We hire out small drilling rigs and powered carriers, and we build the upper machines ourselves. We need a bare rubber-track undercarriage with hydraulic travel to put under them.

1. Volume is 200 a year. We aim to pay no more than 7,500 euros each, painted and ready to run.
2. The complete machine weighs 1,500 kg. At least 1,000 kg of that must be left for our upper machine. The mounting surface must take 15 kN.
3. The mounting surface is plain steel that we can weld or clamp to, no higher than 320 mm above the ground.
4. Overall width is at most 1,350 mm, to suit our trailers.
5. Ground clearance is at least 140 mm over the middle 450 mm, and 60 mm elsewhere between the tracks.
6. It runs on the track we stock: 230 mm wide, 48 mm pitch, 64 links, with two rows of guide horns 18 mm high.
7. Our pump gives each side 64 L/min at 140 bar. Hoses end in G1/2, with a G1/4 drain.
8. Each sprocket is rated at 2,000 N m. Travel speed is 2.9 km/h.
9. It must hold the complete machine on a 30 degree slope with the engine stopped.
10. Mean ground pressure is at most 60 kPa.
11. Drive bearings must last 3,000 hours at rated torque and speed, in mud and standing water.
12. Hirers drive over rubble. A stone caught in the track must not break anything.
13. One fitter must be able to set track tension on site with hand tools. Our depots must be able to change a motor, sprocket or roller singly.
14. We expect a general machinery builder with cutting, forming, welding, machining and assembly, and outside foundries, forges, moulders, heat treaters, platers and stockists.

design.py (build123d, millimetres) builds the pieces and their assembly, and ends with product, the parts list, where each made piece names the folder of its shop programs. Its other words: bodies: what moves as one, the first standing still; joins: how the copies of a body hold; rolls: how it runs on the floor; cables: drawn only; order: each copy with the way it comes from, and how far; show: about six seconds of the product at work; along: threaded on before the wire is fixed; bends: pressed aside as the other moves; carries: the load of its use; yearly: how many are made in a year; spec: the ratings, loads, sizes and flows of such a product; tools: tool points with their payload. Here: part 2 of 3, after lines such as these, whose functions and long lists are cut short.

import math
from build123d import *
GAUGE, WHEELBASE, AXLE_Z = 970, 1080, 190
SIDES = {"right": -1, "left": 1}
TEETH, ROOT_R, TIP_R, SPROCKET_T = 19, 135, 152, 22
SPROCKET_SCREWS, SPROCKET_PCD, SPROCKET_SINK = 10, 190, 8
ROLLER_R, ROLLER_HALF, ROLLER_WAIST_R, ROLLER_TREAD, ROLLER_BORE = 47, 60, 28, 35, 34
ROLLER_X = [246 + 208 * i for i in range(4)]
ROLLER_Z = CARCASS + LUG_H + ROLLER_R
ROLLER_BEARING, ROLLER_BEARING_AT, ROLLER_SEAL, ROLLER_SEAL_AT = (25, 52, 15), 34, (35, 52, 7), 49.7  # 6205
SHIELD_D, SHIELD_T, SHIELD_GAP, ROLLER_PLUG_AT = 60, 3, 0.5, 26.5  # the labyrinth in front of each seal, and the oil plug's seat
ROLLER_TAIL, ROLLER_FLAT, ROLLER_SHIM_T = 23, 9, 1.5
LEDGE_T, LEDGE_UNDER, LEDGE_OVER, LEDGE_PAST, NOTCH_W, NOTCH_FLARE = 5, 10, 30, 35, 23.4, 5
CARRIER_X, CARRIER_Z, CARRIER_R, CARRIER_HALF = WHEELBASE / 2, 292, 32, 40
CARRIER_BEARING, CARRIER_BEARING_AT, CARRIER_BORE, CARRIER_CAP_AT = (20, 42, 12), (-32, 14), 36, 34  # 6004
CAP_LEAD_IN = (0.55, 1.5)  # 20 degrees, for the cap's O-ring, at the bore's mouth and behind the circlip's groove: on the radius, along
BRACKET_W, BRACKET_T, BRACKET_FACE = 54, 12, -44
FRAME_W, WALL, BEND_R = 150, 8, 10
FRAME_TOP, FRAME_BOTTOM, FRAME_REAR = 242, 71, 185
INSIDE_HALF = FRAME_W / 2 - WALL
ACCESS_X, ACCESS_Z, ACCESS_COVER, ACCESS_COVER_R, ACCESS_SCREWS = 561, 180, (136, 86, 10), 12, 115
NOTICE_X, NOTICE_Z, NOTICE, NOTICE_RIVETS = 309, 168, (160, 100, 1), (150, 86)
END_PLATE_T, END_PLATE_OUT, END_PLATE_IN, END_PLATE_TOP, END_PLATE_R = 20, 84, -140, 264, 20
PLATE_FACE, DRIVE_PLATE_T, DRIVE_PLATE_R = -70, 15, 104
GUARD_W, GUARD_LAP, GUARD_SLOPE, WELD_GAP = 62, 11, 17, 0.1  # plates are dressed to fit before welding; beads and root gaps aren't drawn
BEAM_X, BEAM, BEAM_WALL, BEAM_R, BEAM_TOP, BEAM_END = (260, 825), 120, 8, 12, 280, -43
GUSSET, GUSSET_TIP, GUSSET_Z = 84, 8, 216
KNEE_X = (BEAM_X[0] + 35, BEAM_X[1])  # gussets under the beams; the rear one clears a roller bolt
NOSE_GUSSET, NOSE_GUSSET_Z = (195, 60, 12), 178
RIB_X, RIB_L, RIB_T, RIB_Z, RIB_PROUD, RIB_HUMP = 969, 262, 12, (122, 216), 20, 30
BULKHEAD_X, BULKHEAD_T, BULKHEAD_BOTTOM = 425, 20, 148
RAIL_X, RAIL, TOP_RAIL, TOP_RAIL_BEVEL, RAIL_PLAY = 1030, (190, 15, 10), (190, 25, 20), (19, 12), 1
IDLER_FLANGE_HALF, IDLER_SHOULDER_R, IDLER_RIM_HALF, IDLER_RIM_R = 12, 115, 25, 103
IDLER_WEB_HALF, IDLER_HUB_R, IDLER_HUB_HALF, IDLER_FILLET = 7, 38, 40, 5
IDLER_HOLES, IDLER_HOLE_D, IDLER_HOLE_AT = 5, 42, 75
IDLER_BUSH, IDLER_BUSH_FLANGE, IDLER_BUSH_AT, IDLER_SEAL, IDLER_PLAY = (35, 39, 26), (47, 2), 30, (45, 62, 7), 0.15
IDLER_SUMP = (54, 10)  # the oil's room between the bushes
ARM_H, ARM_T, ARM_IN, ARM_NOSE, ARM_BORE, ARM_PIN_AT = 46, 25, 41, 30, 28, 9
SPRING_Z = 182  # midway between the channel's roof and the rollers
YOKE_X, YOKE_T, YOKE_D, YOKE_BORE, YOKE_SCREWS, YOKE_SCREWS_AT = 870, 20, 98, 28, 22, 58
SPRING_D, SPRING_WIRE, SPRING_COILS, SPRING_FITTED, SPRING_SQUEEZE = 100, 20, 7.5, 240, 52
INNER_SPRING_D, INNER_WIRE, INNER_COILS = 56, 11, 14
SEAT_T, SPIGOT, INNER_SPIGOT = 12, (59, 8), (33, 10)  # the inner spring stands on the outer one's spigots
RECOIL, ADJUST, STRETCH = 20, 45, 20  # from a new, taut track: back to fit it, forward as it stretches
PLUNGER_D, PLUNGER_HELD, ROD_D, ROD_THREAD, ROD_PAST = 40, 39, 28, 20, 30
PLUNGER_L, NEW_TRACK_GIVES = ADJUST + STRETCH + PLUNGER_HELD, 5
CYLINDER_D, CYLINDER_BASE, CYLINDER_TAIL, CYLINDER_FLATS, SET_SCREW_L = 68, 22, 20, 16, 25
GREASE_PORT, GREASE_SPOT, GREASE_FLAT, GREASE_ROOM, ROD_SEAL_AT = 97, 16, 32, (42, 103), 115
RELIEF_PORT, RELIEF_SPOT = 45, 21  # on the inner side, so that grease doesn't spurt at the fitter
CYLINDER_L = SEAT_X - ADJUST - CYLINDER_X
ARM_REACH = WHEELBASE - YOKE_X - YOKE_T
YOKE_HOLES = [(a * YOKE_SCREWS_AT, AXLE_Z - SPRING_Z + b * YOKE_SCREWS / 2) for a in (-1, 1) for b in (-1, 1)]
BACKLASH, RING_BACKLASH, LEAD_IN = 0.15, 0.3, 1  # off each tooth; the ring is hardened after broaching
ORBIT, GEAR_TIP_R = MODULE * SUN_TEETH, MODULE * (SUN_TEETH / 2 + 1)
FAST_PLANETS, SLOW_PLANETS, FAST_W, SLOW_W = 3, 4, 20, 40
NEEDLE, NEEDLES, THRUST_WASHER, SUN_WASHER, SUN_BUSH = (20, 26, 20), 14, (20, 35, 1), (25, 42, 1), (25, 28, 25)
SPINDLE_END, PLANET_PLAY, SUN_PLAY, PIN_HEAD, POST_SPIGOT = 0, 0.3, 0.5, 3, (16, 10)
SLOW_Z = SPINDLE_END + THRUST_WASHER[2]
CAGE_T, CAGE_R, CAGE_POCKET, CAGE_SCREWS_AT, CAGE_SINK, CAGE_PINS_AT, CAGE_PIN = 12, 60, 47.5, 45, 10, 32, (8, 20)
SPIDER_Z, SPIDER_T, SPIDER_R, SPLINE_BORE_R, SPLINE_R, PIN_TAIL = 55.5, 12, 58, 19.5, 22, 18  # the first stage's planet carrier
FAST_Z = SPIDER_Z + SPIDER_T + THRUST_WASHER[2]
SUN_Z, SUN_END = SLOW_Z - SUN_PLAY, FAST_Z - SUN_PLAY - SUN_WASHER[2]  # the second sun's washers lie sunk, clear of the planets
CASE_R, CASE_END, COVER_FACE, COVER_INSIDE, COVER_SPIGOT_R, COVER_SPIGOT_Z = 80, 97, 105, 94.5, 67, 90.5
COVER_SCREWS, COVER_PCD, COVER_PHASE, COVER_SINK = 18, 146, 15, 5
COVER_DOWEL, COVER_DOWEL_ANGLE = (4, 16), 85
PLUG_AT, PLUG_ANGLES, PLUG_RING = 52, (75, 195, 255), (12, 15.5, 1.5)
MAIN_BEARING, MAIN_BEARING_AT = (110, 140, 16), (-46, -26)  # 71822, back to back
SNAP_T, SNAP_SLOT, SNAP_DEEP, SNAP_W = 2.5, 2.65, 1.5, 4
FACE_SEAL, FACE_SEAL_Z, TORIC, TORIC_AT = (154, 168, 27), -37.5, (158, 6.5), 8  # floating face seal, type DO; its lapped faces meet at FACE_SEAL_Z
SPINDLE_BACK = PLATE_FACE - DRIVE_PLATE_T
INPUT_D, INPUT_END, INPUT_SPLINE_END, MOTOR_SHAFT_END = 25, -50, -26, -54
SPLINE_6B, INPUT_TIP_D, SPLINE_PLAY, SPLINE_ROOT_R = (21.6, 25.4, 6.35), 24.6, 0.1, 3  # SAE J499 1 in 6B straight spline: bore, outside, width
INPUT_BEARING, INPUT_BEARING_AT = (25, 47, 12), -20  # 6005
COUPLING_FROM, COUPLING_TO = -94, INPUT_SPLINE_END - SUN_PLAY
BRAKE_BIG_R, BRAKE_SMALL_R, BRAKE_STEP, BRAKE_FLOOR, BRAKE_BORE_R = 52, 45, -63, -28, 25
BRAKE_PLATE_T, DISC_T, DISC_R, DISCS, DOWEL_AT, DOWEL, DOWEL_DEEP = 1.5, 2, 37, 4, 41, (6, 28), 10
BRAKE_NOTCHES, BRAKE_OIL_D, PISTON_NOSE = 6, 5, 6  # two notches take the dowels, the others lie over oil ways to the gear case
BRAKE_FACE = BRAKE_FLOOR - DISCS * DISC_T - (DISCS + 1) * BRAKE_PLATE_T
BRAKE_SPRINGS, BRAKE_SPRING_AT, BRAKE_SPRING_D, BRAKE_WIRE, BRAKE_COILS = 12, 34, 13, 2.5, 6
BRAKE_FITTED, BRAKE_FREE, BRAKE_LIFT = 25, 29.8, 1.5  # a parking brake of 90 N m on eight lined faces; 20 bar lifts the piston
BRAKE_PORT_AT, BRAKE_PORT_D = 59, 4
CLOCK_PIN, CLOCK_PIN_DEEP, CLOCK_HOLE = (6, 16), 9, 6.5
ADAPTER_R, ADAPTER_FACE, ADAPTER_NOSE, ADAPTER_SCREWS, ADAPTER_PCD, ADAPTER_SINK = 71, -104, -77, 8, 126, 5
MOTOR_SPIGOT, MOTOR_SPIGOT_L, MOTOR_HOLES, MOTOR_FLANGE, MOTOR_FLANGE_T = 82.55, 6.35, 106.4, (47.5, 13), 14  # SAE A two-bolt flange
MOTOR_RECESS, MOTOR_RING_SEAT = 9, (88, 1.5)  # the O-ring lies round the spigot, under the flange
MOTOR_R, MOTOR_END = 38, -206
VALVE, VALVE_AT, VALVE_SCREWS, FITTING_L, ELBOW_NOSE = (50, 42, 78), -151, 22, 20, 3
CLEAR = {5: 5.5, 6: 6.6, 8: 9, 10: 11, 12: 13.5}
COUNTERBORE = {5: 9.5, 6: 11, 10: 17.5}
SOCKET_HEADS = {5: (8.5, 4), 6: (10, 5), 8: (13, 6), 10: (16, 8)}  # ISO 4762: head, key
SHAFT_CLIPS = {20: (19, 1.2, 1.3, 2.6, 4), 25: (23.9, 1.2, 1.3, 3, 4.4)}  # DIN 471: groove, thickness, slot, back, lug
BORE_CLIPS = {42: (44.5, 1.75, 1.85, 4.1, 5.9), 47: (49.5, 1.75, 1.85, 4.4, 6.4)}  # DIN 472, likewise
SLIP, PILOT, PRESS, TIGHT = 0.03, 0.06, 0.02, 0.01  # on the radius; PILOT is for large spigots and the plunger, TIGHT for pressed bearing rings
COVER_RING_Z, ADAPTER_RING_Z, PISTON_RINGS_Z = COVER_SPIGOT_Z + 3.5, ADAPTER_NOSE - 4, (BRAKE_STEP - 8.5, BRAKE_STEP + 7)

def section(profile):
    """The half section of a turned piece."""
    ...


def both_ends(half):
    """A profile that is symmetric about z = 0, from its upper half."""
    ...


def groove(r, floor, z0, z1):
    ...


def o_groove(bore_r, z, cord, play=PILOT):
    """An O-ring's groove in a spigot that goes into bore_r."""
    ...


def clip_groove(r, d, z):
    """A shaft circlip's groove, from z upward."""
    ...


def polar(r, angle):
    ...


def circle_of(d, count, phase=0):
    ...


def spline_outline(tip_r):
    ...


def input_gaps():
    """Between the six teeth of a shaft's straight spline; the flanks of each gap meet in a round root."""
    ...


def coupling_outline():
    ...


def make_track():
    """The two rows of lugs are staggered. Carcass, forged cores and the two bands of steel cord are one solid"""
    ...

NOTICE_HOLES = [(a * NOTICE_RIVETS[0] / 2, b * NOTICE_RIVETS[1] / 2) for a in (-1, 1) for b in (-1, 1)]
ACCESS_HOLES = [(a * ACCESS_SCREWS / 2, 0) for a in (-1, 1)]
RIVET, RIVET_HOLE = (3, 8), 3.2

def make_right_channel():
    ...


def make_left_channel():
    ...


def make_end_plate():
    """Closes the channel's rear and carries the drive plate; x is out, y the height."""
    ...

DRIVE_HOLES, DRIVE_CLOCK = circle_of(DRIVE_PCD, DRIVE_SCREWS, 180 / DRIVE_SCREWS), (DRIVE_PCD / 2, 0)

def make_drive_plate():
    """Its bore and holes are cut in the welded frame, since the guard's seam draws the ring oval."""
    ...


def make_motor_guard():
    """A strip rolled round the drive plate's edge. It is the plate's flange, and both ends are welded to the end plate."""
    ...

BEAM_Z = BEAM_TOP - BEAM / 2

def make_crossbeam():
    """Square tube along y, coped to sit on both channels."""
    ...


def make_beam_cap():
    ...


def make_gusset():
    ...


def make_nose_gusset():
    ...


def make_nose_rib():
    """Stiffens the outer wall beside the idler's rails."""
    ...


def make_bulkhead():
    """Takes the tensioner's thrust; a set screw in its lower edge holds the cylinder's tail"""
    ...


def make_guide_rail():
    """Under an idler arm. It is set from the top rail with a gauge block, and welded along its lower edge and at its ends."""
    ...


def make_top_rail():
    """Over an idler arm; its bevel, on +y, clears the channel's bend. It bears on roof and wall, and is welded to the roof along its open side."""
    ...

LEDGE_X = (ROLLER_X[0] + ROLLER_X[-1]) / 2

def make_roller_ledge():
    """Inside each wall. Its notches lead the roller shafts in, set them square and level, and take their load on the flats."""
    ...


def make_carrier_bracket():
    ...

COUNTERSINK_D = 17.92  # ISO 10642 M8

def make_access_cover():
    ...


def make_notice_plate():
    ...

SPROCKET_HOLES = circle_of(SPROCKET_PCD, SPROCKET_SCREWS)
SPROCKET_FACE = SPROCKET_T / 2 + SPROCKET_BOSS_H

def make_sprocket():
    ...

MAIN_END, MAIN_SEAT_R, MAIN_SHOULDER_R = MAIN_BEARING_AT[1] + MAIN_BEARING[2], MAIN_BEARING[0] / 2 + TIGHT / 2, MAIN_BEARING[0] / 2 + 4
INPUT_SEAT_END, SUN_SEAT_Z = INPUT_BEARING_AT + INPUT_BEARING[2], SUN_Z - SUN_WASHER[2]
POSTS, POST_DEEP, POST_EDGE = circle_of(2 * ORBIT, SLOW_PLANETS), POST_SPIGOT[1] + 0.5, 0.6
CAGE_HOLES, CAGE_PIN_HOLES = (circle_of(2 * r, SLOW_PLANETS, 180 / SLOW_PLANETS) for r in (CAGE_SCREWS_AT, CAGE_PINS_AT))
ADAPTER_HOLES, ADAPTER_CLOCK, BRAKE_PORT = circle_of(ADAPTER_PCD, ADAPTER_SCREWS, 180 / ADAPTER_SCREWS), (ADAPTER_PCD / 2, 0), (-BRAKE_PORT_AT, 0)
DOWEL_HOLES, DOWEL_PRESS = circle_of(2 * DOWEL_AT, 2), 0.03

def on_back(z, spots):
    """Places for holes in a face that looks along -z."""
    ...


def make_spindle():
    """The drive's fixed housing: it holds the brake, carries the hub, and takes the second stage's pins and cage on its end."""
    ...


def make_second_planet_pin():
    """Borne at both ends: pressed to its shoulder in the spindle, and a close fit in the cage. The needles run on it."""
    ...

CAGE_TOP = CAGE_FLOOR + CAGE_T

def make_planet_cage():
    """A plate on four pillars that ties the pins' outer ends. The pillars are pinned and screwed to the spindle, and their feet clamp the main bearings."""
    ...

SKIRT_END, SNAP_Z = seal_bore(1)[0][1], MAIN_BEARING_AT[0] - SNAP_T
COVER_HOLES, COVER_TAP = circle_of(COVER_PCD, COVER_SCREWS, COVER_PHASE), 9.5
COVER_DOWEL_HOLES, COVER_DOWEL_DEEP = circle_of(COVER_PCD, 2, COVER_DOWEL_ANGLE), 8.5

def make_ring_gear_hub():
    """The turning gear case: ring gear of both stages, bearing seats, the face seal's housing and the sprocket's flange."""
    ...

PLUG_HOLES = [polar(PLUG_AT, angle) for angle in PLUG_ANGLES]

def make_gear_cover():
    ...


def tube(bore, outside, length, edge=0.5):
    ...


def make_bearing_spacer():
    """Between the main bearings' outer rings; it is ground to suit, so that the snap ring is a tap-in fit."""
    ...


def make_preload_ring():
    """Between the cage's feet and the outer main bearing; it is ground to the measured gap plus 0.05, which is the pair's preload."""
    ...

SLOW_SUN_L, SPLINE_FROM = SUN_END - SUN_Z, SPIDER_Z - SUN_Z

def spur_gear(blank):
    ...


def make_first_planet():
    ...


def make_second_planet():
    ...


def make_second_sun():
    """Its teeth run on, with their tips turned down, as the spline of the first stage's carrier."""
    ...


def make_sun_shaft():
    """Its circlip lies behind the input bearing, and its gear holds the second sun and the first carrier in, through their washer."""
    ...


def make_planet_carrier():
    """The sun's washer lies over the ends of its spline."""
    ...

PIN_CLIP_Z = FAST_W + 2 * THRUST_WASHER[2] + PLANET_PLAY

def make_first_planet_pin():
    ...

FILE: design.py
COUPLING_L = COUPLING_TO - COUPLING_FROM
COUPLING = tube(SPLINE_6B[0], 2 * GEAR_TIP_R, COUPLING_L, LEAD_IN)


def make_brake_coupling():
    """A hardened sleeve: its inner spline joins motor and sun shaft, its outer one drives the brake discs."""
    with BuildPart() as coupling:
        add(spur_gear(COUPLING))
        extrude(coupling_outline(), COUPLING_L, mode=Mode.SUBTRACT)
    return coupling.part


PISTON_BACK = ADAPTER_NOSE + BRAKE_LIFT
PISTON = [(BRAKE_BORE_R, PISTON_BACK, 0.5), (BRAKE_BIG_R - PILOT, PISTON_BACK, 0.5), *o_groove(BRAKE_BIG_R, PISTON_RINGS_Z[0], 3), (BRAKE_BIG_R - PILOT, BRAKE_STEP - 4, 0.8),
          (BRAKE_SMALL_R - PILOT, BRAKE_STEP - 4), *o_groove(BRAKE_SMALL_R, PISTON_RINGS_Z[1], 3), (BRAKE_SMALL_R - PILOT, BRAKE_FACE - PISTON_NOSE, 0.8),
          (DISC_R, BRAKE_FACE - PISTON_NOSE), (DISC_R, BRAKE_FACE), (BRAKE_BORE_R, BRAKE_FACE, 0.5)]
SPRING_POCKETS, POCKET_D = circle_of(2 * BRAKE_SPRING_AT, BRAKE_SPRINGS), BRAKE_SPRING_D + 1


def make_brake_piston():
    with BuildPart() as piston:
        revolve(section(PISTON), Axis.Z)
        with BuildSketch(Plane.XY.offset(ADAPTER_NOSE)):
            with Locations(*SPRING_POCKETS):
                Circle(POCKET_D / 2)
        extrude(amount=BRAKE_FITTED, mode=Mode.SUBTRACT)
    return piston.part


def make_brake_plate():
    with BuildPart() as plate:
        with BuildSketch():
            Circle(BRAKE_SMALL_R - 0.7)
            Circle(BRAKE_BORE_R, mode=Mode.SUBTRACT)
            with PolarLocations(DOWEL_AT + DOWEL[0], BRAKE_NOTCHES):
                SlotCenterToCenter(2 * DOWEL[0], DOWEL[0] + 0.6, mode=Mode.SUBTRACT)
        extrude(amount=BRAKE_PLATE_T)
    return plate.part


def make_friction_disc():
    """Core and grooved linings are one solid"""
    with BuildPart() as disc:
        with BuildSketch():
            Circle(DISC_R)
            add(spline_outline(GEAR_TIP_R), mode=Mode.SUBTRACT)
        extrude(amount=DISC_T)
    return disc.part


def make_brake_spring():
    """The room that its coils fill"""
    return make_ring(BRAKE_SPRING_D - 2 * BRAKE_WIRE, BRAKE_SPRING_D, BRAKE_FITTED)


ADAPTER = [(BRAKE_BORE_R, ADAPTER_FACE + MOTOR_RECESS), (MOTOR_SPIGOT / 2, ADAPTER_FACE + MOTOR_RECESS), (MOTOR_SPIGOT / 2, ADAPTER_FACE + MOTOR_RING_SEAT[1], 0.3),
           (MOTOR_RING_SEAT[0] / 2, ADAPTER_FACE + MOTOR_RING_SEAT[1]), (MOTOR_RING_SEAT[0] / 2, ADAPTER_FACE), (ADAPTER_R, ADAPTER_FACE, 1),
           (ADAPTER_R, SPINDLE_BACK, 0.5), (BRAKE_BIG_R - PILOT, SPINDLE_BACK), *o_groove(BRAKE_BIG_R, ADAPTER_RING_Z, 2), (BRAKE_BIG_R - PILOT, ADAPTER_NOSE, 0.8), (BRAKE_BORE_R, ADAPTER_NOSE, 0.5)]
MOTOR_BOLTS, MOTOR_TAP, FITTING_TAP = circle_of(MOTOR_HOLES, 2, 90), 16, 11


def make_motor_adapter():
    """Closes the brake, backs its springs and carries the motor on an SAE A face."""
    with BuildPart() as adapter:
        revolve(section(ADAPTER), Axis.Z)
        with on_back(ADAPTER_FACE, ADAPTER_HOLES):
            CounterBoreHole(CLEAR[6] / 2, COUNTERBORE[6] / 2, ADAPTER_SINK)
        with Locations(ADAPTER_CLOCK):
            Hole(CLOCK_HOLE / 2)
        with on_back(ADAPTER_FACE, MOTOR_BOLTS):
            Hole(10 / 2, MOTOR_TAP)  # M10
        with on_back(ADAPTER_FACE, [BRAKE_PORT]):
            CounterBoreHole(BRAKE_PORT_D / 2, 10 / 2, FITTING_TAP)  # M10 x 1
    return adapter.part


MOTOR_BACK = ADAPTER_FACE - MOTOR_FLANGE_T
VALVE_HOLES = [VALVE_AT + a * VALVE_SCREWS / 2 for a in (-1, 1)]


def make_motor_housing():
    """Orbital motor: flange, spool housing with its port pad on +x, gear set and end cap."""
    waist, ear = MOTOR_FLANGE
    slope = math.asin((waist - ear) / (MOTOR_HOLES / 2))
    with BuildPart() as motor:
        revolve(section([(0, MOTOR_END), (MOTOR_R - 1, MOTOR_END, 3), (MOTOR_R - 1, MOTOR_END + 12), (MOTOR_R, MOTOR_END + 12),
                         *groove(MOTOR_R, MOTOR_R - 1, MOTOR_END + 27, MOTOR_END + 28), *groove(MOTOR_R, MOTOR_R - 1, MOTOR_END + 33, MOTOR_END + 34),
                         (MOTOR_R, ADAPTER_FACE), (MOTOR_SPIGOT / 2 - SLIP, ADAPTER_FACE), (MOTOR_SPIGOT / 2 - SLIP, ADAPTER_FACE + MOTOR_SPIGOT_L, 0.5), (0, ADAPTER_FACE + MOTOR_SPIGOT_L)]), Axis.Z)
        with BuildSketch(Plane.XY.offset(MOTOR_BACK)) as flange:
            Polygon(*[polar(waist / (math.sin(slope) if angle % 180 else math.cos(slope)), angle) for angle in range(0, 360, 90)], align=None)
            fillet(flange.vertices().filter_by_position(Axis.Y, -1, 1), waist)
            fillet([v for v in flange.vertices() if abs(v.Y) > MOTOR_HOLES / 2], ear)
            with Locations(*MOTOR_BOLTS):
                Circle(CLEAR[10] / 2, mode=Mode.SUBTRACT)
        extrude(amount=MOTOR_FLANGE_T)
        with Locations((0, 0, VALVE_AT)):
            Box(MOTOR_R + 1, 60, VALVE[1], align=(Align.MIN, Align.CENTER, Align.CENTER))
        with BuildSketch(Plane.XY.offset(MOTOR_END)):
            with PolarLocations(27, 7):
                RegularPolygon(6.5, 6, major_radius=False)  # tie bolts
            RegularPolygon(9.5, 6, major_radius=False)  # G1/4 drain plug
            RegularPolygon(3, 6, major_radius=False, mode=Mode.SUBTRACT)
        extrude(amount=-5)
        with Locations(*[Plane((MOTOR_R + 1, 0, z), z_dir=(1, 0, 0)) for z in VALVE_HOLES]):
            Hole(8 / 2, 14)  # M8
        with Locations((0, 0, ADAPTER_FACE)):
            Hole(15.05, 60)
    return motor.part


def make_motor_shaft():
    tip_r = (SPLINE_6B[1] - SPLINE_PLAY) / 2
    with BuildPart() as shaft:
        revolve(section([(0, ADAPTER_FACE - 60), (15, ADAPTER_FACE - 60), (15, COUPLING_FROM), (tip_r, COUPLING_FROM), (tip_r, MOTOR_SHAFT_END, LEAD_IN), (0, MOTOR_SHAFT_END)]), Axis.Z)
        extrude(Pos(0, 0, COUPLING_FROM) * input_gaps(), MOTOR_SHAFT_END - COUPLING_FROM, mode=Mode.SUBTRACT)
    return shaft.part


def make_counterbalance_valve():
    """Stands on the motor's port pad at x = 0; two plugged G1/2 ports face forward, the brake's elbow is on top."""
    length, width, height = VALVE
    with BuildPart() as valve:
        Box(*VALVE, align=(Align.MIN, Align.CENTER, Align.CENTER))
        chamfer(valve.edges().filter_by(Axis.X), 1.5)
        with BuildSketch(Plane.YZ.offset(length)):
            with Locations((0, -25), (0, 25)):
                Circle(13)
                RegularPolygon(5, 6, major_radius=False, mode=Mode.SUBTRACT)
        extrude(amount=3)
        with BuildSketch(Plane.XZ):
            with Locations((38, 18), (24, -12)):
                Circle(6)  # plugs of the cross drillings
        extrude(amount=width / 2 + 2.5, both=True)
        with Locations((ELBOW_NOSE + 14, 0, height / 2)):
            Box(12, 12, BRAKE_PORT_AT + 6 - height / 2, align=(Align.CENTER, Align.CENTER, Align.MIN))
        with BuildSketch(Plane.YZ.offset(ELBOW_NOSE)):
            with Locations((0, BRAKE_PORT_AT)):
                RegularPolygon(7, 6, major_radius=False)
        extrude(amount=10)
        with Locations(*[Plane((length, z - VALVE_AT, 0), z_dir=(1, 0, 0)) for z in VALVE_HOLES]):
            Hole(CLEAR[8] / 2)
    return valve.part


def make_pipe_fitting():
    with BuildPart() as fitting:
        revolve(section([(2, -8), (5, -8, 0.6), (5, 0), (6, 0), (6, FITTING_L), (3, FITTING_L), (3, 8), (2, 8)]), Axis.Z)
        for z, high in ((0, 6), (9, FITTING_L - 9)):
            with BuildSketch(Plane.XY.offset(z)):
                RegularPolygon(7, 6, major_radius=False)
                Circle(5.5, mode=Mode.SUBTRACT)
            extrude(amount=high)
    return fitting.part


def make_face_seal_ring():
    """One of two alike: the lapped face lies on z = 0, and the toric rolls on the ramp behind it."""
    r, big, w = (size / 2 for size in FACE_SEAL)
    with BuildPart() as ring:
        revolve(section([(r, 0.5), (big - 4, 0), (big, 0), (big, 2.2), (big - 2.5, 3), (r + 3.6, 4.5), (r + 2.2, w - 1.5), (r + 2.8, w - 1), (r + 2.8, w), (r, w)]), Axis.Z)
    return ring.part


# ================================================================ idler and tensioner
IDLER_FACE = [(IDLER_HUB_R, IDLER_HUB_HALF), (IDLER_HUB_R + 1.5, IDLER_WEB_HALF), (IDLER_RIM_R - 1, IDLER_WEB_HALF), (IDLER_RIM_R, IDLER_RIM_HALF)]  # as cast
IDLER_BORE_R, IDLER_JOURNAL_R = IDLER_BUSH[1] / 2, IDLER_BUSH[0] / 2 - SLIP
IDLER = both_ends([(IDLER_SUMP[0] / 2, IDLER_SUMP[1] / 2), (IDLER_BORE_R, IDLER_SUMP[1] / 2), (IDLER_BORE_R, IDLER_BUSH_AT, 1.5), (IDLER_SEAL[1] / 2, IDLER_BUSH_AT),
                   (IDLER_SEAL[1] / 2, IDLER_HUB_HALF, 0.5), *IDLER_FACE, (IDLER_SHOULDER_R, IDLER_RIM_HALF, 1), (IDLER_SHOULDER_R, IDLER_FLANGE_HALF), (ROOT_R, IDLER_FLANGE_HALF, 2)])
IDLER_WINDOWS = circle_of(2 * IDLER_HOLE_AT, IDLER_HOLES)


def make_idler():
    with BuildPart() as idler:
        revolve(section(IDLER), Axis.Z)
        fillet([e for e in idler.edges().filter_by(GeomType.CIRCLE) if abs(abs(e.arc_center.Z) - IDLER_WEB_HALF) < 0.01], IDLER_FILLET)
        with Locations(*IDLER_WINDOWS):
            Hole(IDLER_HOLE_D / 2)
    return idler.part


def make_idler_bush():
    """Its flange's underside lies on z = 0."""
    (bore, outside, length), (flange, wall) = IDLER_BUSH, IDLER_BUSH_FLANGE
    with BuildPart() as bush:
        revolve(section([(bore / 2, wall - length), (outside / 2, wall - length, 0.5), (outside / 2, 0), (flange / 2, 0), (flange / 2, wall), (bore / 2, wall, 1)]), Axis.Z)
    return bush.part


IDLER_COLLAR_AT = IDLER_BUSH_AT + IDLER_BUSH_FLANGE[1] + IDLER_PLAY
IDLER_COLLAR = tube(2 * (IDLER_JOURNAL_R - PRESS), IDLER_SEAL[0], ARM_IN - IDLER_COLLAR_AT)


def make_idler_collar():
    """Pressed on flush with the shaft's shoulder and backed by the arm: the bush's flange thrusts on it, and the seal runs on it."""
    with BuildPart() as collar:
        revolve(section(IDLER_COLLAR), Axis.Z)
    return collar.part


IDLER_SHAFT_END = ARM_IN + ARM_T - 1
IDLER_SHAFT = both_ends([(0, IDLER_SHAFT_END), (ARM_BORE / 2 - SLIP, IDLER_SHAFT_END, 1), (ARM_BORE / 2 - SLIP, ARM_IN), (IDLER_JOURNAL_R, ARM_IN, 0.8)])
ARM_AT, SPRING_PIN, PIN_SPOT = ARM_IN + ARM_T / 2, (6, 40), (8, 7)
OIL_WAY, OIL_WAY_END, OIL_HOLE, OIL_PLUG_DEEP = 7, -4, 2.5, 9
OIL_SEAT_D, OIL_SEAT_Z, OIL_RING = 13, IDLER_SHAFT_END - 4.5, (8, 11.5, 1)  # the plug's head lies sunk in the shaft


def make_idler_shaft():
    """The wheel is filled with oil for life through the plugged outer end."""
    with BuildPart() as shaft:
        revolve(section(IDLER_SHAFT), Axis.Z)
        with Locations((0, 0, OIL_SEAT_Z)):
            CounterBoreHole(OIL_WAY / 2, 8 / 2, OIL_PLUG_DEEP, OIL_SEAT_Z - OIL_WAY_END)  # M8 x 1
            Cylinder(OIL_SEAT_D / 2, ARM_T, align=(Align.CENTER, Align.CENTER, Align.MIN), mode=Mode.SUBTRACT)
        Cylinder(OIL_HOLE / 2, IDLER_BUSH[1], rotation=(90, 0, 0), mode=Mode.SUBTRACT)
        with Locations((ARM_PIN_AT, 0, -ARM_AT), (ARM_PIN_AT, 0, ARM_AT)):
            Cylinder(SPRING_PIN[0] / 2, ARM_H, rotation=(90, 0, 0), mode=Mode.SUBTRACT)
            with Locations((0, PIN_SPOT[1])):  # a flat for the drill to start on
                Cylinder(PIN_SPOT[0] / 2, ARM_H, rotation=(-90, 0, 0), align=(Align.CENTER, Align.CENTER, Align.MIN), mode=Mode.SUBTRACT)
    return shaft.part


ARM_TAP = 20


def make_idler_arm():
    """Carries the idler's shaft and slides between the rails."""
    with BuildPart() as arm:
        with BuildSketch() as outline:
            with Locations((-ARM_REACH, 0)):
                Rectangle(ARM_REACH + ARM_NOSE, ARM_H, align=(Align.MIN, Align.CENTER))
            fillet(outline.vertices().group_by(Axis.X)[-1], 8)
        extrude(amount=ARM_T / 2, both=True)
        Hole(ARM_BORE / 2)
        with Locations((ARM_PIN_AT, 0)):
            Cylinder(SPRING_PIN[0] / 2, ARM_H, rotation=(90, 0, 0), mode=Mode.SUBTRACT)
        with Locations(*[Plane((-ARM_REACH, a * YOKE_SCREWS / 2, YOKE_SCREWS_AT - ARM_AT), z_dir=(-1, 0, 0)) for a in (-1, 1)]):
            Hole(8 / 2, ARM_TAP)  # M8
    return arm.part


def make_yoke_plate():
    with BuildPart() as yoke:
        with BuildSketch() as outline:
            Circle(YOKE_D / 2)
            with Locations((0, AXLE_Z - SPRING_Z)):
                RectangleRounded(2 * (ARM_IN + ARM_T - 1), ARM_H - 4, 4)
        extrude(amount=YOKE_T)
        Hole(YOKE_BORE / 2)
        with Locations(*YOKE_HOLES):
            Hole(CLEAR[8] / 2)
    return yoke.part


GUIDE_BORE_R = ROD_THREAD / 2 + 0.15  # it passes over the rod's thread
SPIGOTS_L, INNER_FITTED = SPIGOT[1] + INNER_SPIGOT[1], SPRING_FITTED - 2 * SPIGOT[1]
SPIGOTS = [(SPIGOT[0] / 2, 0), (SPIGOT[0] / 2, SPIGOT[1], 1), (INNER_SPIGOT[0] / 2, SPIGOT[1]), (INNER_SPIGOT[0] / 2, SPIGOTS_L, 1)]
GUIDE_BUSH = [(GUIDE_BORE_R, -SPIGOTS_L, 0.5), *[(r, -z, *c) for r, z, *c in reversed(SPIGOTS)], *groove(YOKE_BORE / 2 + PRESS, YOKE_BORE / 2 - 0.4, 0, 2)[1:],
              (YOKE_BORE / 2 + PRESS, YOKE_T - 1, 1), (GUIDE_BORE_R, YOKE_T - 1, 0.5)]


def make_guide_bush():
    """Centres the springs on the yoke and slides on the rod."""
    with BuildPart() as bush:
        revolve(section(GUIDE_BUSH), Axis.Z)
    return bush.part


SPRING_SEAT = [(ROD_D / 2, 0, 0.8), (SPRING_D / 2 - 1, 0, 1), (SPRING_D / 2 - 1, SEAT_T, 1), *[(r, SEAT_T + z, *c) for r, z, *c in SPIGOTS], (ROD_D / 2, SEAT_T + SPIGOTS_L, 0.5)]


def make_spring_seat():
    with BuildPart() as seat:
        revolve(section(SPRING_SEAT), Axis.Z)
    return seat.part


def make_recoil_spring():
    """The room that its coils fill"""
    return make_ring(SPRING_D - 2 * SPRING_WIRE, SPRING_D, SPRING_FITTED)


def make_inner_recoil_spring():
    """The room that its coils fill"""
    return make_ring(INNER_SPRING_D - 2 * INNER_WIRE, INNER_SPRING_D, INNER_FITTED)


ROD_STOP, ROD_END, ROD_THREAD_L = SEAT_T + SPRING_FITTED - SPIGOTS_L - RECOIL, SEAT_T + SPRING_FITTED + YOKE_T + ROD_PAST, 40
SPRING_ROD = [(0, -PLUNGER_L), (PLUNGER_D / 2 - 3, -PLUNGER_L, 1), (PLUNGER_D / 2 - 3, 6 - PLUNGER_L), (PLUNGER_D / 2 - 1.5, 6 - PLUNGER_L), (PLUNGER_D / 2 - PILOT, 10 - PLUNGER_L), (PLUNGER_D / 2 - PILOT, 0),
              (ROD_D / 2 + PRESS, 0), (ROD_D / 2 + PRESS, SEAT_T + SPIGOT[1]), (ROD_D / 2 - 0.5, SEAT_T + SPIGOT[1] + 2), (ROD_D / 2 - 0.5, ROD_STOP, 0.5),
              (ROD_THREAD / 2, ROD_STOP), (ROD_THREAD / 2, ROD_END, 2), (0, ROD_END)]


def make_spring_rod():
    """Plunger of the grease cylinder behind, the springs' tie bolt in front; its shoulder ends the recoil."""
    with BuildPart() as rod:
        revolve(section(SPRING_ROD), Axis.Z)
    return rod.part


ROD_SEAL, TAIL_L = (PLUNGER_D, PLUNGER_D + 10, 7), BULKHEAD_T - 1
CYLINDER = [(0, -TAIL_L), (CYLINDER_TAIL / 2 - 0.1, -TAIL_L, 1), (CYLINDER_TAIL / 2 - 0.1, 0), (CYLINDER_D / 2, 0, 0.5), (CYLINDER_D / 2, CYLINDER_L, 1), (PLUNGER_D / 2, CYLINDER_L, 1),
            *groove(PLUNGER_D / 2, ROD_SEAL[1] / 2, ROD_SEAL_AT + 8, ROD_SEAL_AT), *groove(PLUNGER_D / 2, GREASE_ROOM[0] / 2, GREASE_ROOM[1], CYLINDER_BASE + 6),
            (PLUNGER_D / 2, CYLINDER_BASE), (0, CYLINDER_BASE)]


def make_grease_cylinder():
    """The bore is widened behind the port, so that grease gets past the plunger when it is fully home."""
    with BuildPart() as cylinder:
        revolve(section(CYLINDER), Axis.Z)
        with Locations(Plane((GREASE_FLAT, 0, GREASE_PORT), z_dir=(1, 0, 0))):
            Cylinder(GREASE_SPOT / 2, 5, align=(Align.CENTER, Align.CENTER, Align.MIN), mode=Mode.SUBTRACT)
            Hole(10 / 2, GREASE_FLAT)  # M10 x 1
        with Locations(Plane((-GREASE_FLAT, 0, RELIEF_PORT), z_dir=(-1, 0, 0))):
            Cylinder(RELIEF_SPOT / 2, 5, align=(Align.CENTER, Align.CENTER, Align.MIN), mode=Mode.SUBTRACT)
            Hole(12 / 2, GREASE_FLAT)  # M12 x 1.5
        with BuildSketch():
            Circle(CYLINDER_TAIL)
            Rectangle(2 * CYLINDER_TAIL, CYLINDER_FLATS, mode=Mode.SUBTRACT)  # the set screw's flat turns the valve to the access hole
        extrude(amount=-TAIL_L, mode=Mode.SUBTRACT)
    return cylinder.part


# ================================================================ rollers
ROLLER_SEAT_R, SHIELD_ROOM_R, SHIELD_FLOOR = ROLLER_BEARING[1] / 2 - TIGHT, SHIELD_D / 2 + SHIELD_GAP, ROLLER_HALF - SHIELD_T
ROLLER = both_ends([(ROLLER_BORE / 2, ROLLER_BEARING_AT - 2), (ROLLER_BEARING[1] / 2 - 4, ROLLER_BEARING_AT - 2), (ROLLER_BEARING[1] / 2 - 4, ROLLER_BEARING_AT), (ROLLER_SEAT_R, ROLLER_BEARING_AT),
                    (ROLLER_SEAT_R, SHIELD_FLOOR, 0.5), (SHIELD_ROOM_R, SHIELD_FLOOR), (SHIELD_ROOM_R, ROLLER_HALF, 0.5), (ROLLER_R, ROLLER_HALF, 2), (ROLLER_R, ROLLER_TREAD, 1.5), (ROLLER_WAIST_R, ROLLER_TREAD - 5)])


def make_bottom_roller():
    """A spool whose treads run beside the track's horns; it is filled with oil through its waist"""
    with BuildPart() as roller:
        revolve(section(ROLLER), Axis.Z)
        with Locations(Plane((ROLLER_PLUG_AT, 0, 0), z_dir=(1, 0, 0))):
            Cylinder(OIL_SEAT_D / 2, 5, align=(Align.CENTER, Align.CENTER, Align.MIN), mode=Mode.SUBTRACT)
            Hole(8 / 2, ROLLER_PLUG_AT)  # M8 x 1
    return roller.part


ROLLER_SHAFT_END, ROLLER_COLLAR_AT, ROLLER_TAP = INSIDE_HALF - ROLLER_SHIM_T, ROLLER_BEARING_AT + ROLLER_BEARING[2] + 0.2, 26
ROLLER_SHAFT = both_ends([(0, ROLLER_SHAFT_END), (ROLLER_TAIL / 2, ROLLER_SHAFT_END, 0.5), (ROLLER_TAIL / 2, ROLLER_COLLAR_AT), (ROLLER_BEARING[0] / 2, ROLLER_COLLAR_AT, 0.3),
                          (ROLLER_BEARING[0] / 2, ROLLER_BEARING_AT - 1), (ROLLER_BEARING[0] / 2 + 1, ROLLER_BEARING_AT - 1)])
ROLLER_FLAT_AT = ROLLER_HALF + SHIELD_GAP


def make_roller_shaft():
    """The flats, on +y, bear in the ledges and keep it from turning."""
    with BuildPart() as shaft:
        revolve(section(ROLLER_SHAFT), Axis.Z)
        for way in (-1, 1):
            with Locations(Plane((0, 0, way * ROLLER_SHAFT_END), (1, 0, 0), (0, 0, way))):
                Hole(12 / 2, ROLLER_TAP)  # M12
            with Locations((0, ROLLER_FLAT, way * ROLLER_SHAFT_END)):
                Box(ROLLER_TAIL, ROLLER_TAIL, 2 * (ROLLER_SHAFT_END - ROLLER_FLAT_AT), align=(Align.CENTER, Align.MIN, Align.CENTER), mode=Mode.SUBTRACT)
    return shaft.part


ROLLER_COLLAR_L = ROLLER_FLAT_AT - ROLLER_COLLAR_AT
ROLLER_COLLAR = [(ROLLER_TAIL / 2 - PRESS, 0, 0.3), (ROLLER_SEAL[0] / 2, 0, 0.8), (ROLLER_SEAL[0] / 2, ROLLER_COLLAR_L - SHIELD_T), (SHIELD_D / 2, ROLLER_COLLAR_L - SHIELD_T, 0.3),
                 (SHIELD_D / 2, ROLLER_COLLAR_L, 0.5), (ROLLER_TAIL / 2 - PRESS, ROLLER_COLLAR_L, 0.3)]


def make_roller_collar():
    """Pressed on the shaft, it keeps the bearing on; the seal runs on its hard neck, and its flange shields the seal in a labyrinth."""
    with BuildPart() as collar:
        revolve(section(ROLLER_COLLAR), Axis.Z)
    return collar.part


CARRIER_SEAT_R, CARRIER_OUTER_END = CARRIER_BEARING[1] / 2 - TIGHT, CARRIER_BEARING_AT[1] + CARRIER_BEARING[2]
MOUTH_LEAD_IN, GROOVE_LEAD_IN = ([(CARRIER_SEAT_R + CAP_LEAD_IN[0], z), (CARRIER_SEAT_R, z - CAP_LEAD_IN[1])] for z in (CARRIER_HALF - 1, CARRIER_CAP_AT))
CARRIER_ROLLER = [(CARRIER_SEAT_R, -CARRIER_HALF, 0.5), (CARRIER_R, -CARRIER_HALF, 1.5), (CARRIER_R, CARRIER_HALF, 1.5), (CARRIER_R - 5, CARRIER_HALF), (CARRIER_R - 5, CARRIER_HALF - 1), *MOUTH_LEAD_IN,
                  *groove(CARRIER_SEAT_R, BORE_CLIPS[42][0] / 2, CARRIER_CAP_AT + BORE_CLIPS[42][2], CARRIER_CAP_AT)[:-1], *GROOVE_LEAD_IN, (CARRIER_SEAT_R, CARRIER_BEARING_AT[1]),
                  (CARRIER_BORE / 2, CARRIER_BEARING_AT[1]), (CARRIER_BORE / 2, CARRIER_BEARING_AT[0] + CARRIER_BEARING[2]), (CARRIER_SEAT_R, CARRIER_BEARING_AT[0] + CARRIER_BEARING[2])]


def make_carrier_roller():
    with BuildPart() as roller:
        revolve(section(CARRIER_ROLLER), Axis.Z)
    return roller.part


CARRIER_SEAL, CARRIER_TAIL, CARRIER_TAP = (25, CARRIER_BEARING[1], 7), BRACKET_FACE - BRACKET_T + 1, 16
CARRIER_SHAFT = [(0, CARRIER_TAIL), (CARRIER_BEARING[0] / 2 - SLIP, CARRIER_TAIL, 1), (CARRIER_BEARING[0] / 2 - SLIP, BRACKET_FACE), (CARRIER_SEAL[0] / 2, BRACKET_FACE), (CARRIER_SEAL[0] / 2, CARRIER_BEARING_AT[0], 0.5),
                 (CARRIER_BEARING[0] / 2, CARRIER_BEARING_AT[0]), *clip_groove(CARRIER_BEARING[0] / 2, 20, CARRIER_OUTER_END + 0.2), (CARRIER_BEARING[0] / 2, CARRIER_OUTER_END + 3, 0.3), (0, CARRIER_OUTER_END + 3)]


def make_carrier_shaft():
    with BuildPart() as shaft:
        revolve(section(CARRIER_SHAFT), Axis.Z)
        with Locations((0, 0, CARRIER_TAIL)):
            Cylinder(10 / 2, 2 * CARRIER_TAP, mode=Mode.SUBTRACT)  # M10
    return shaft.part


CAP_RING_Z = CARRIER_CAP_AT - 3.5
CARRIER_CAP = [(12 / 2, CARRIER_OUTER_END + 4), (CARRIER_BORE / 2, CARRIER_OUTER_END + 4), (CARRIER_BORE / 2, CARRIER_OUTER_END + 0.3), (CARRIER_SEAT_R + PRESS, CARRIER_OUTER_END + 0.3, 0.8),
               *o_groove(CARRIER_SEAT_R, CAP_RING_Z, 2, -PRESS), (CARRIER_SEAT_R + PRESS, CARRIER_CAP_AT), (12, CARRIER_CAP_AT), (12, CARRIER_HALF + 0.5, 0.5), (12 / 2, CARRIER_HALF + 0.5)]


def make_carrier_cap():
    """Closes the roller's outer end and takes the M12 x 1.5 oil plug."""
    with BuildPart() as cap:
        revolve(section(CARRIER_CAP), Axis.Z)
    return cap.part


# ================================================================ standard parts
def make_ring(bore, outside, length):
    with BuildPart() as ring:
        with BuildSketch():
            Circle(outside / 2)
            Circle(bore / 2, mode=Mode.SUBTRACT)
        extrude(amount=length)
    return ring.part


def make_bush(bore, outside, length):
    """Sold oversize, for an H7 bore of its nominal size."""
    with BuildPart() as bush:
        revolve(section(tube(bore, outside + 2 * PRESS, length)), Axis.Z)
    return bush.part


def make_inner_ring(bore, outside, width):
    shoulder = (bore + 0.32 * (outside - bore)) / 2
    with BuildPart() as ring:
        revolve(section([(bore / 2, 0, 0.3), (shoulder, 0), (shoulder, width), (bore / 2, width, 0.3)]), Axis.Z)
    return ring.part


def make_outer_ring(bore, outside, width):
    """Balls and cage are drawn as part of it"""
    shoulder, lip = (bore + 0.32 * (outside - bore)) / 2 + 0.05, (bore + 0.68 * (outside - bore)) / 2
    with BuildPart() as ring:
        revolve(section([(shoulder, 0.3), (lip, 0.3), (lip, 0), (outside / 2, 0, 0.3), (outside / 2, width, 0.3), (lip, width), (lip, width - 0.3), (shoulder, width - 0.3)]), Axis.Z)
    return ring.part


def make_needle_cage():
    """Its needles run in the planet's ground bore."""
    bore, outside, length = NEEDLE
    middle, needle = (bore + outside) / 4, (outside - bore) / 2
    with BuildPart() as cage:
        revolve(section(tube(2 * middle - 0.4 * needle, 2 * middle + 0.6 * needle, length - 0.3, 0.2)), Axis.Z)
        with Locations((0, 0, length / 2)):
            with PolarLocations(middle, NEEDLES):
                Cylinder(needle / 2 - 0.01, length - 4)
    return cage.part

def make_shaft_seal(shaft, outside, width):
    """DIN 3760: the air side lies on z = 0."""
    r, h = shaft / 2, (outside - shaft) / 2
    case = [(0.93, 0), (1, 0.1), (1, 0.9), (0.93, 1), (0.76, 1), (0.72, 0.95), (0.72, 0.28)]
    lip = [(0.3, 0.28), (0.25, 0.42), (0.3, 0.56), (0.36, 0.8), (0.3, 0.95), (0.23, 0.95), (0, 0.72), (0.205, 0.28), (0, 0.1), (0, 0.04), (0.22, 0)]
    with BuildPart() as seal:
        revolve(section([(r + a * h, b * width) for a, b in case] + [(r + a * width, b * width) for a, b in lip]), Axis.Z)
    return seal.part


def make_rod_seal():
    """A U-cup whose lips stand 0.55 proud of rod and groove."""
    r, w, h = ROD_SEAL[0] / 2, (ROD_SEAL[1] - ROD_SEAL[0]) / 2, ROD_SEAL[2]
    cup = [(0.5, 0.55), (0.3, 1), (0.08, 1), (-0.11, 0.82), (0.05, 0.4), (0.02, 0.06), (0.07, 0), (0.93, 0), (0.98, 0.06), (0.95, 0.4), (1.11, 0.82), (0.92, 1), (0.7, 1)]
    with BuildPart() as seal:
        revolve(section([(r + a * w, b * h) for a, b in cup]), Axis.Z)
    return seal.part


def make_o_ring(bore, cord):
    with BuildPart() as ring:
        Torus((bore + cord) / 2, cord / 2)
    return ring.part


def make_circlip(d):
    """DIN 471 or 472, sprung into its groove, with its gap at -y."""
    way = 1 if d in SHAFT_CLIPS else -1
    floor, thick, _, back, lug = SHAFT_CLIPS.get(d) or BORE_CLIPS[d]
    r, gap = floor / 2, d / 6
    with BuildPart() as clip:
        with BuildSketch():
            Circle(r + lug)
            with Locations((0, way * 0.2 * back)):
                Circle(r + way * 0.8 * back, mode=Mode.INTERSECT if way > 0 else Mode.SUBTRACT)
            with Locations((0, -r)):
                Rectangle(gap + 2 * lug, 2 * lug)
            Circle(r + lug * (way > 0), mode=Mode.INTERSECT)
            Circle(r - lug * (way < 0), mode=Mode.SUBTRACT)
            Rectangle(gap, 2 * r, align=(Align.CENTER, Align.MAX), mode=Mode.SUBTRACT)
            with Locations(*[(a * (gap + lug) / 2, -math.sqrt((r + way * lug / 2) ** 2 - ((gap + lug) / 2) ** 2)) for a in (-1, 1)]):
                Circle(lug / 5, mode=Mode.SUBTRACT)  # for the pliers
        extrude(amount=thick)
    return clip.part


def make_snap_ring(bore):
    with BuildPart() as ring:
        add(make_ring(bore, bore + 2 * SNAP_W, SNAP_T))
        Box(3 * SNAP_W, bore, 3 * SNAP_T, align=(Align.CENTER, Align.MAX, Align.CENTER), mode=Mode.SUBTRACT)
    return ring.part


def socketed(profile, key, top, deep):
    with BuildPart() as screw:
        revolve(section(profile), Axis.Z)
        with BuildSketch(Plane.XY.offset(top)):
            RegularPolygon(key / 2, 6, major_radius=False)
        extrude(amount=-deep, mode=Mode.SUBTRACT)
    return screw.part


def make_cap_screw(d, length):
    head, key = SOCKET_HEADS[d]
    return socketed([(0, -length), (d / 2, -length, 0.6), (d / 2, 0), (head / 2, 0), (head / 2, d, d / 12), (0, d)], key, d, 0.55 * d)


def make_countersunk_screw():
    return socketed([(0, -20), (4, -20, 0.8), (4, 4 - COUNTERSINK_D / 2), (COUNTERSINK_D / 2, 0), (0, 0)], 5, 0, 3.5)


def make_small_plug():
    return socketed([(0, -8), (4, -8, 0.6), *groove(4, 3.25, -1.5, 0)[:3], (6, 0), (6, 3, 0.5), (0, 3)], 4, 3, 5)


def make_oil_plug():
    return socketed([(0, -12), (6, -12, 1), *groove(6, 4.8, -2.25, 0)[:3], (8.5, 0), (8.5, 3, 0.5), (0, 3)], 6, 3, 7)


def hexagon(profile, across, high):
    """A turned piece whose part from z = 0 to high is cut to a hexagon."""
    with BuildPart() as piece:
        revolve(section(profile), Axis.Z)
        with BuildSketch():
            Circle(across)
            RegularPolygon(across / 2, 6, major_radius=False, mode=Mode.SUBTRACT)
        extrude(amount=high, mode=Mode.SUBTRACT)
    return piece.part


def make_roller_bolt():
    return hexagon([(0, -30), (6, -30, 0.6), (6, 0), (8.9, 0), (10.6, 1.2), (10.6, 6.3), (8.9, 7.5), (0, 7.5)], 18, 7.5)


def make_lock_nut():
    return hexagon([(10, 0), (14.9, 0), (17.5, 2), (17.5, 16), (14.9, 18), (14.1, 18), (14.1, 22), (12, 24), (10, 24)], 30, 18)


def make_grease_valve():
    """Filled through its nipple; one turn back lets the grease bleed off."""
    return hexagon([(1.25, -8), (5, -8, 0.6), (5, 0), (6.4, 0), (7.6, 1), (7.6, 11), (6.4, 12), (3, 12), (2.45, 13.4), (2.45, 14.8), (3.25, 15.8), (3.25, 16.9), (1.6, 19.5),
                    (0, 19.5), (0, 3), (1.25, 3)], 13, 12)


def make_relief_valve():
    """Lets grease out through its head when a stone overloads the tensioner; its poppet is drawn as part of it."""
    return hexagon([(2, -9), (6, -9, 0.8), (6, 0), (8.4, 0), (10, 1.2), (10, 16.8), (8.4, 18), (3, 18), (3, 12), (0, 12), (0, 3), (2, 3)], 17, 18)


def make_set_screw():
    return socketed([(0, -SET_SCREW_L), (4, -SET_SCREW_L, 0.6), (4, 0), (0, 0)], 4, 0, 5)


def make_dowel(d, length):
    with BuildPart() as dowel:
        revolve(section([(0, 0), (d / 2, 0, d / 10), (d / 2, length, d / 10), (0, length)]), Axis.Z)
    return dowel.part


def make_spring_pin(d, length):
    with BuildPart() as pin:
        revolve(section(both_ends([(0.3 * d, length / 2), (d / 2, length / 2, 0.6)])), Axis.Z)
        Box(0.7, d, length, align=(Align.CENTER, Align.MAX, Align.CENTER), mode=Mode.SUBTRACT)
    return pin.part


def make_rivet():
    d, length = RIVET
    with BuildPart() as rivet:
        with BuildSketch(Plane.XZ):
            with BuildLine():
                Polyline((0, 2), (0, -length), (d / 2 - 0.3, -length), (d / 2, 1 - length), (d / 2, 0), (2.6, 0))
                RadiusArc((2.6, 0), (0, 2), -2.7)
            make_face()
        revolve(axis=Axis.Z)
    return rivet.part


# ================================================================ places
BOTH = tuple(SIDES.values())
FLIP = Rot(180, 0, 0)


def at(side, x, out, z):
    return Pos(x, side * (GAUGE / 2 + out), z)


def axle(side, x=0, z=AXLE_Z, out=0):
    """z points outward, x forward."""
    return at(side, x, out, z) * Rot(-90 * side, 0, 0)


def upright(side, x, out, z):
    """A plate along the track: x forward, y up."""
    return at(side, x, out, z) * Rot(90, 0, 0)


def across(side, x, hand=1):
    """On the spring's axis: z points forward and y up; with hand = side, x points outward, and y down on the right."""
    return at(side, x, 0, SPRING_Z) * Plane((0, 0, 0), (0, hand, 0), (1, 0, 0)).location


def plate(side, x, out, z, x_dir, y_dir):
    return at(side, x, out, z) * Plane((0, 0, 0), x_dir, Vector(x_dir).cross(Vector(y_dir))).location


def drive(z=0, spots=((0, 0),), turn=Pos()):
    """Places on both drives."""
    return [axle(side) * Pos(x, y, z) * turn for side in BOTH for x, y in spots]


def planets(count, *heights):
    """Each planet is turned by twice its orbit angle, which puts it in mesh with sun and ring."""
    return [axle(side) * Rot(0, 0, 360 * i / count) * Pos(ORBIT, 0, z) * Rot(0, 0, 360 * i / count) for side in BOTH for i in range(count) for z in heights]


def rollers(out=None, turn=Pos()):
    """Places on all bottom rollers: their middles, or the inner and the outer end of each."""
    return [axle(side, x, ROLLER_Z) * end * Pos(0, 0, out or 0) * turn for side in BOTH for x in ROLLER_X for end in ([Pos()] if out is None else [FLIP, Pos()])]


def idlers(out=None, turn=Pos()):
    return [axle(side, WHEELBASE) * end * Pos(0, 0, out or 0) * turn for side in BOTH for end in ([Pos()] if out is None else [FLIP, Pos()])]


def carriers(*outs, turn=Pos()):
    return [axle(side, CARRIER_X, CARRIER_Z, out) * turn for side in BOTH for out in outs or [0]]


def tensioners(x, spots=((0, 0),), turn=Pos()):
    return [across(side, x) * Pos(a, b) * turn for side in BOTH for a, b in spots]


def walls(out, places):
    """Upright places inside the inner and the outer wall of both channels."""
    return [upright(side, x, way * out, z) for side in BOTH for x, z in places for way in (-1, 1)]


def copies(piece, places):
    return [place * piece for place in places]


RAIL_Z, TOP_RAIL_Z = AXLE_Z - (ARM_H + RAIL[2]) / 2 - RAIL_PLAY, FRAME_TOP - WALL - TOP_RAIL[2] / 2
FLAT_GUSSETS = [(BEAM_X[0] + BEAM / 2, 1), (BEAM_X[1] - BEAM / 2, -1)]
PLATE_Z = [BRAKE_FLOOR - BRAKE_PLATE_T - i * (BRAKE_PLATE_T + DISC_T) for i in range(DISCS + 1)]
PAD_X = MOTOR_R + 1

if __name__ == "__main__":
    notice = upright(SIDES["right"], NOTICE_X, FRAME_W / 2, NOTICE_Z)
    gussets = [place for s in BOTH for place in (*[plate(s, x, -FRAME_W / 2, GUSSET_Z, (way, 0, 0), (0, -s, 0)) for x, way in FLAT_GUSSETS],
                                                 *[plate(s, x, -FRAME_W / 2, BEAM_TOP - BEAM, (0, 0, -1), (0, -s, 0)) for x in KNEE_X])]
    assembly = Compound(children=[
        at(SIDES["right"], 0, 0, 0) * make_right_channel(),  # Right channel-1
        at(SIDES["left"], 0, 0, 0) * make_left_channel(),  # Left channel-1
        *copies(make_end_plate(), [plate(s, FRAME_REAR - END_PLATE_T / 2, 0, 0, (0, s, 0), (0, 0, 1)) for s in BOTH]),  # End plate
        *copies(make_drive_plate(), [upright(s, 0, PLATE_FACE - DRIVE_PLATE_T / 2, AXLE_Z) for s in BOTH]),  # Drive plate
        *copies(make_motor_guard(), [upright(s, 0, SPINDLE_BACK + GUARD_LAP - GUARD_W / 2, AXLE_Z) for s in BOTH]),  # Motor guard
        *copies(make_bulkhead(), [plate(s, BULKHEAD_X + BULKHEAD_T / 2, 0, SPRING_Z, (0, 1, 0), (0, 0, 1)) for s in BOTH]),  # Bulkhead
        *copies(make_guide_rail(), [at(s, RAIL_X, a * (INSIDE_HALF - RAIL[1] / 2), RAIL_Z) for s in BOTH for a in (-1, 1)]),  # Guide rail
        *copies(make_top_rail(), [at(s, RAIL_X, a * (INSIDE_HALF - TOP_RAIL[1] / 2), TOP_RAIL_Z) * Rot(0, 0, 90 - 90 * a * s) for s in BOTH for a in (-1, 1)]),  # Top rail
        *copies(make_roller_ledge(), walls(INSIDE_HALF - LEDGE_T / 2, [(LEDGE_X, ROLLER_Z)])),  # Roller ledge
        *copies(make_nose_rib(), [plate(s, RIB_X, FRAME_W / 2, z, (1, 0, 0), (0, s, 0)) for s in BOTH for z in RIB_Z]),  # Nose rib
        *copies(make_carrier_bracket(), [upright(s, CARRIER_X, BRACKET_FACE - BRACKET_T / 2, CARRIER_Z) for s in BOTH]),  # Carrier bracket
        *copies(make_crossbeam(), [Pos(x, 0, BEAM_Z) for x in BEAM_X]),  # Crossbeam
        *copies(make_beam_cap(), [upright(s, x, BEAM_END + WALL / 2, FRAME_TOP) for s in BOTH for x in BEAM_X]),  # Beam cap
        *copies(make_gusset(), gussets),  # Gusset
        *copies(make_nose_gusset(), [plate(s, BEAM_X[1] + BEAM / 2, -FRAME_W / 2, NOSE_GUSSET_Z, (1, 0, 0), (0, -s, 0)) for s in BOTH]),  # Nose gusset
        *copies(make_access_cover(), [axle(s, ACCESS_X, ACCESS_Z, FRAME_W / 2) for s in BOTH]),  # Access cover
        *copies(make_countersunk_screw(), [axle(s, ACCESS_X + x, ACCESS_Z, FRAME_W / 2 + ACCESS_COVER[2]) for s in BOTH for x, _ in ACCESS_HOLES]),  # Access screw
        notice * make_notice_plate(),  # Notice plate-1
        *copies(make_rivet(), [notice * Pos(x, y, NOTICE[2]) for x, y in NOTICE_HOLES]),  # Rivet
        *copies(make_track(), [at(s, 0, 0, 0) for s in BOTH]),  # Track
        # travel drives
        *copies(make_spindle(), drive()),  # Spindle
        *copies(make_dowel(*CLOCK_PIN), [axle(s) * Pos(*spot, z + CLOCK_PIN_DEEP) * FLIP for s in BOTH for spot, z in ((DRIVE_CLOCK, PLATE_FACE), (ADAPTER_CLOCK, SPINDLE_BACK))]),  # Clocking dowel
        *copies(make_cap_screw(8, 25), drive(SPINDLE_BACK, DRIVE_HOLES, FLIP)),  # Drive screw
        *copies(make_face_seal_ring(), [axle(s, out=FACE_SEAL_Z) * end for s in BOTH for end in (FLIP, Pos())]),  # Face seal ring
        *copies(make_o_ring(*TORIC), [axle(s, out=FACE_SEAL_Z + a * TORIC_AT) for s in BOTH for a in (-1, 1)]),  # Face seal toric
        *copies(make_ring_gear_hub(), drive()),  # Ring gear hub
        *copies(make_inner_ring(*MAIN_BEARING), [axle(s, out=z) for s in BOTH for z in MAIN_BEARING_AT]),  # Main bearing inner ring
        *copies(make_outer_ring(*MAIN_BEARING), [axle(s, out=z) for s in BOTH for z in MAIN_BEARING_AT]),  # Main bearing outer ring
        *copies(make_bearing_spacer(), drive(MAIN_BEARING_AT[0] + MAIN_BEARING[2])),  # Bearing spacer
        *copies(make_snap_ring(MAIN_BEARING[1] + 2 * (SNAP_DEEP - SNAP_W)), drive(SNAP_Z)),  # Hub snap ring
        *copies(make_preload_ring(), drive(MAIN_END)),  # Preload ring
        *copies(make_sprocket(), drive()),  # Sprocket
        *copies(make_cap_screw(10, 35), drive(SPROCKET_FACE - SPROCKET_SINK, SPROCKET_HOLES)),  # Sprocket screw
        *copies(make_second_planet(), planets(SLOW_PLANETS, SLOW_Z)),  # Second planet
        *copies(make_first_planet(), planets(FAST_PLANETS, FAST_Z)),  # First planet
        *copies(make_needle_cage(), planets(SLOW_PLANETS, SLOW_Z, SLOW_Z + NEEDLE[2]) + planets(FAST_PLANETS, FAST_Z)),  # Needle cage
        *copies(make_ring(*THRUST_WASHER), planets(SLOW_PLANETS, SPINDLE_END, SLOW_Z + SLOW_W + PLANET_PLAY) + planets(FAST_PLANETS, SPIDER_Z + SPIDER_T, FAST_Z + FAST_W + PLANET_PLAY)),  # Thrust washer
        *copies(make_circlip(20), planets(FAST_PLANETS, SPIDER_Z + SPIDER_T + PIN_CLIP_Z)),  # Planet circlip
        *copies(make_planet_cage(), drive()),  # Planet cage
        *copies(make_spring_pin(*CAGE_PIN), drive(SPINDLE_END, CAGE_PIN_HOLES)),  # Cage pin
        *copies(make_cap_screw(10, 60), drive(CAGE_TOP - CAGE_SINK, CAGE_HOLES)),  # Cage screw, thread lock
        *copies(make_second_sun(), drive(SUN_Z)),  # Second sun
        *copies(make_bush(*SUN_BUSH), drive(SUN_Z + (SLOW_SUN_L - SUN_BUSH[2]) / 2)),  # Sun bush
        *copies(make_ring(*SUN_WASHER), [axle(s, out=z) for s in BOTH for z in (SUN_SEAT_Z, SUN_END)]),  # Sun washer
        *copies(make_planet_carrier(), drive(SPIDER_Z)),  # Planet carrier
        *copies(make_first_planet_pin(), planets(FAST_PLANETS, SPIDER_Z + SPIDER_T)),  # First planet pin
        *copies(make_second_planet_pin(), drive(0, POSTS)),  # Second planet pin
        *copies(make_sun_shaft(), drive()),  # Sun shaft
        *copies(make_gear_cover(), drive()),  # Gear cover
        *copies(make_o_ring(130, 2), drive(COVER_RING_Z)),  # Cover O-ring
        *copies(make_cap_screw(5, 10), drive(COVER_FACE - COVER_SINK, COVER_HOLES)),  # Cover screw, thread lock
        *copies(make_dowel(*COVER_DOWEL), drive(CASE_END - COVER_DOWEL_DEEP, COVER_DOWEL_HOLES)),  # Cover dowel
        *copies(make_ring(*PLUG_RING), drive(COVER_FACE, PLUG_HOLES) + carriers(CARRIER_HALF + 0.5)),  # Plug ring
        *copies(make_oil_plug(), drive(COVER_FACE + PLUG_RING[2], PLUG_HOLES) + carriers(CARRIER_HALF + 0.5 + PLUG_RING[2])),  # Oil plug
        *copies(make_inner_ring(*INPUT_BEARING), drive(INPUT_BEARING_AT)),  # Input bearing inner ring
        *copies(make_outer_ring(*INPUT_BEARING), drive(INPUT_BEARING_AT)),  # Input bearing outer ring
        *copies(make_circlip(47), drive(INPUT_BEARING_AT - BORE_CLIPS[47][1])),  # Input bearing circlip
        *copies(make_circlip(25), drive(INPUT_BEARING_AT - SHAFT_CLIPS[25][1])),  # Sun shaft circlip
        *copies(make_brake_coupling(), drive(COUPLING_FROM)),  # Brake coupling
        *copies(make_dowel(*DOWEL), drive(BRAKE_FLOOR + DOWEL_DEEP, DOWEL_HOLES, FLIP)),  # Brake dowel
        *copies(make_brake_plate(), [axle(s, out=z) for s in BOTH for z in PLATE_Z]),  # Brake plate
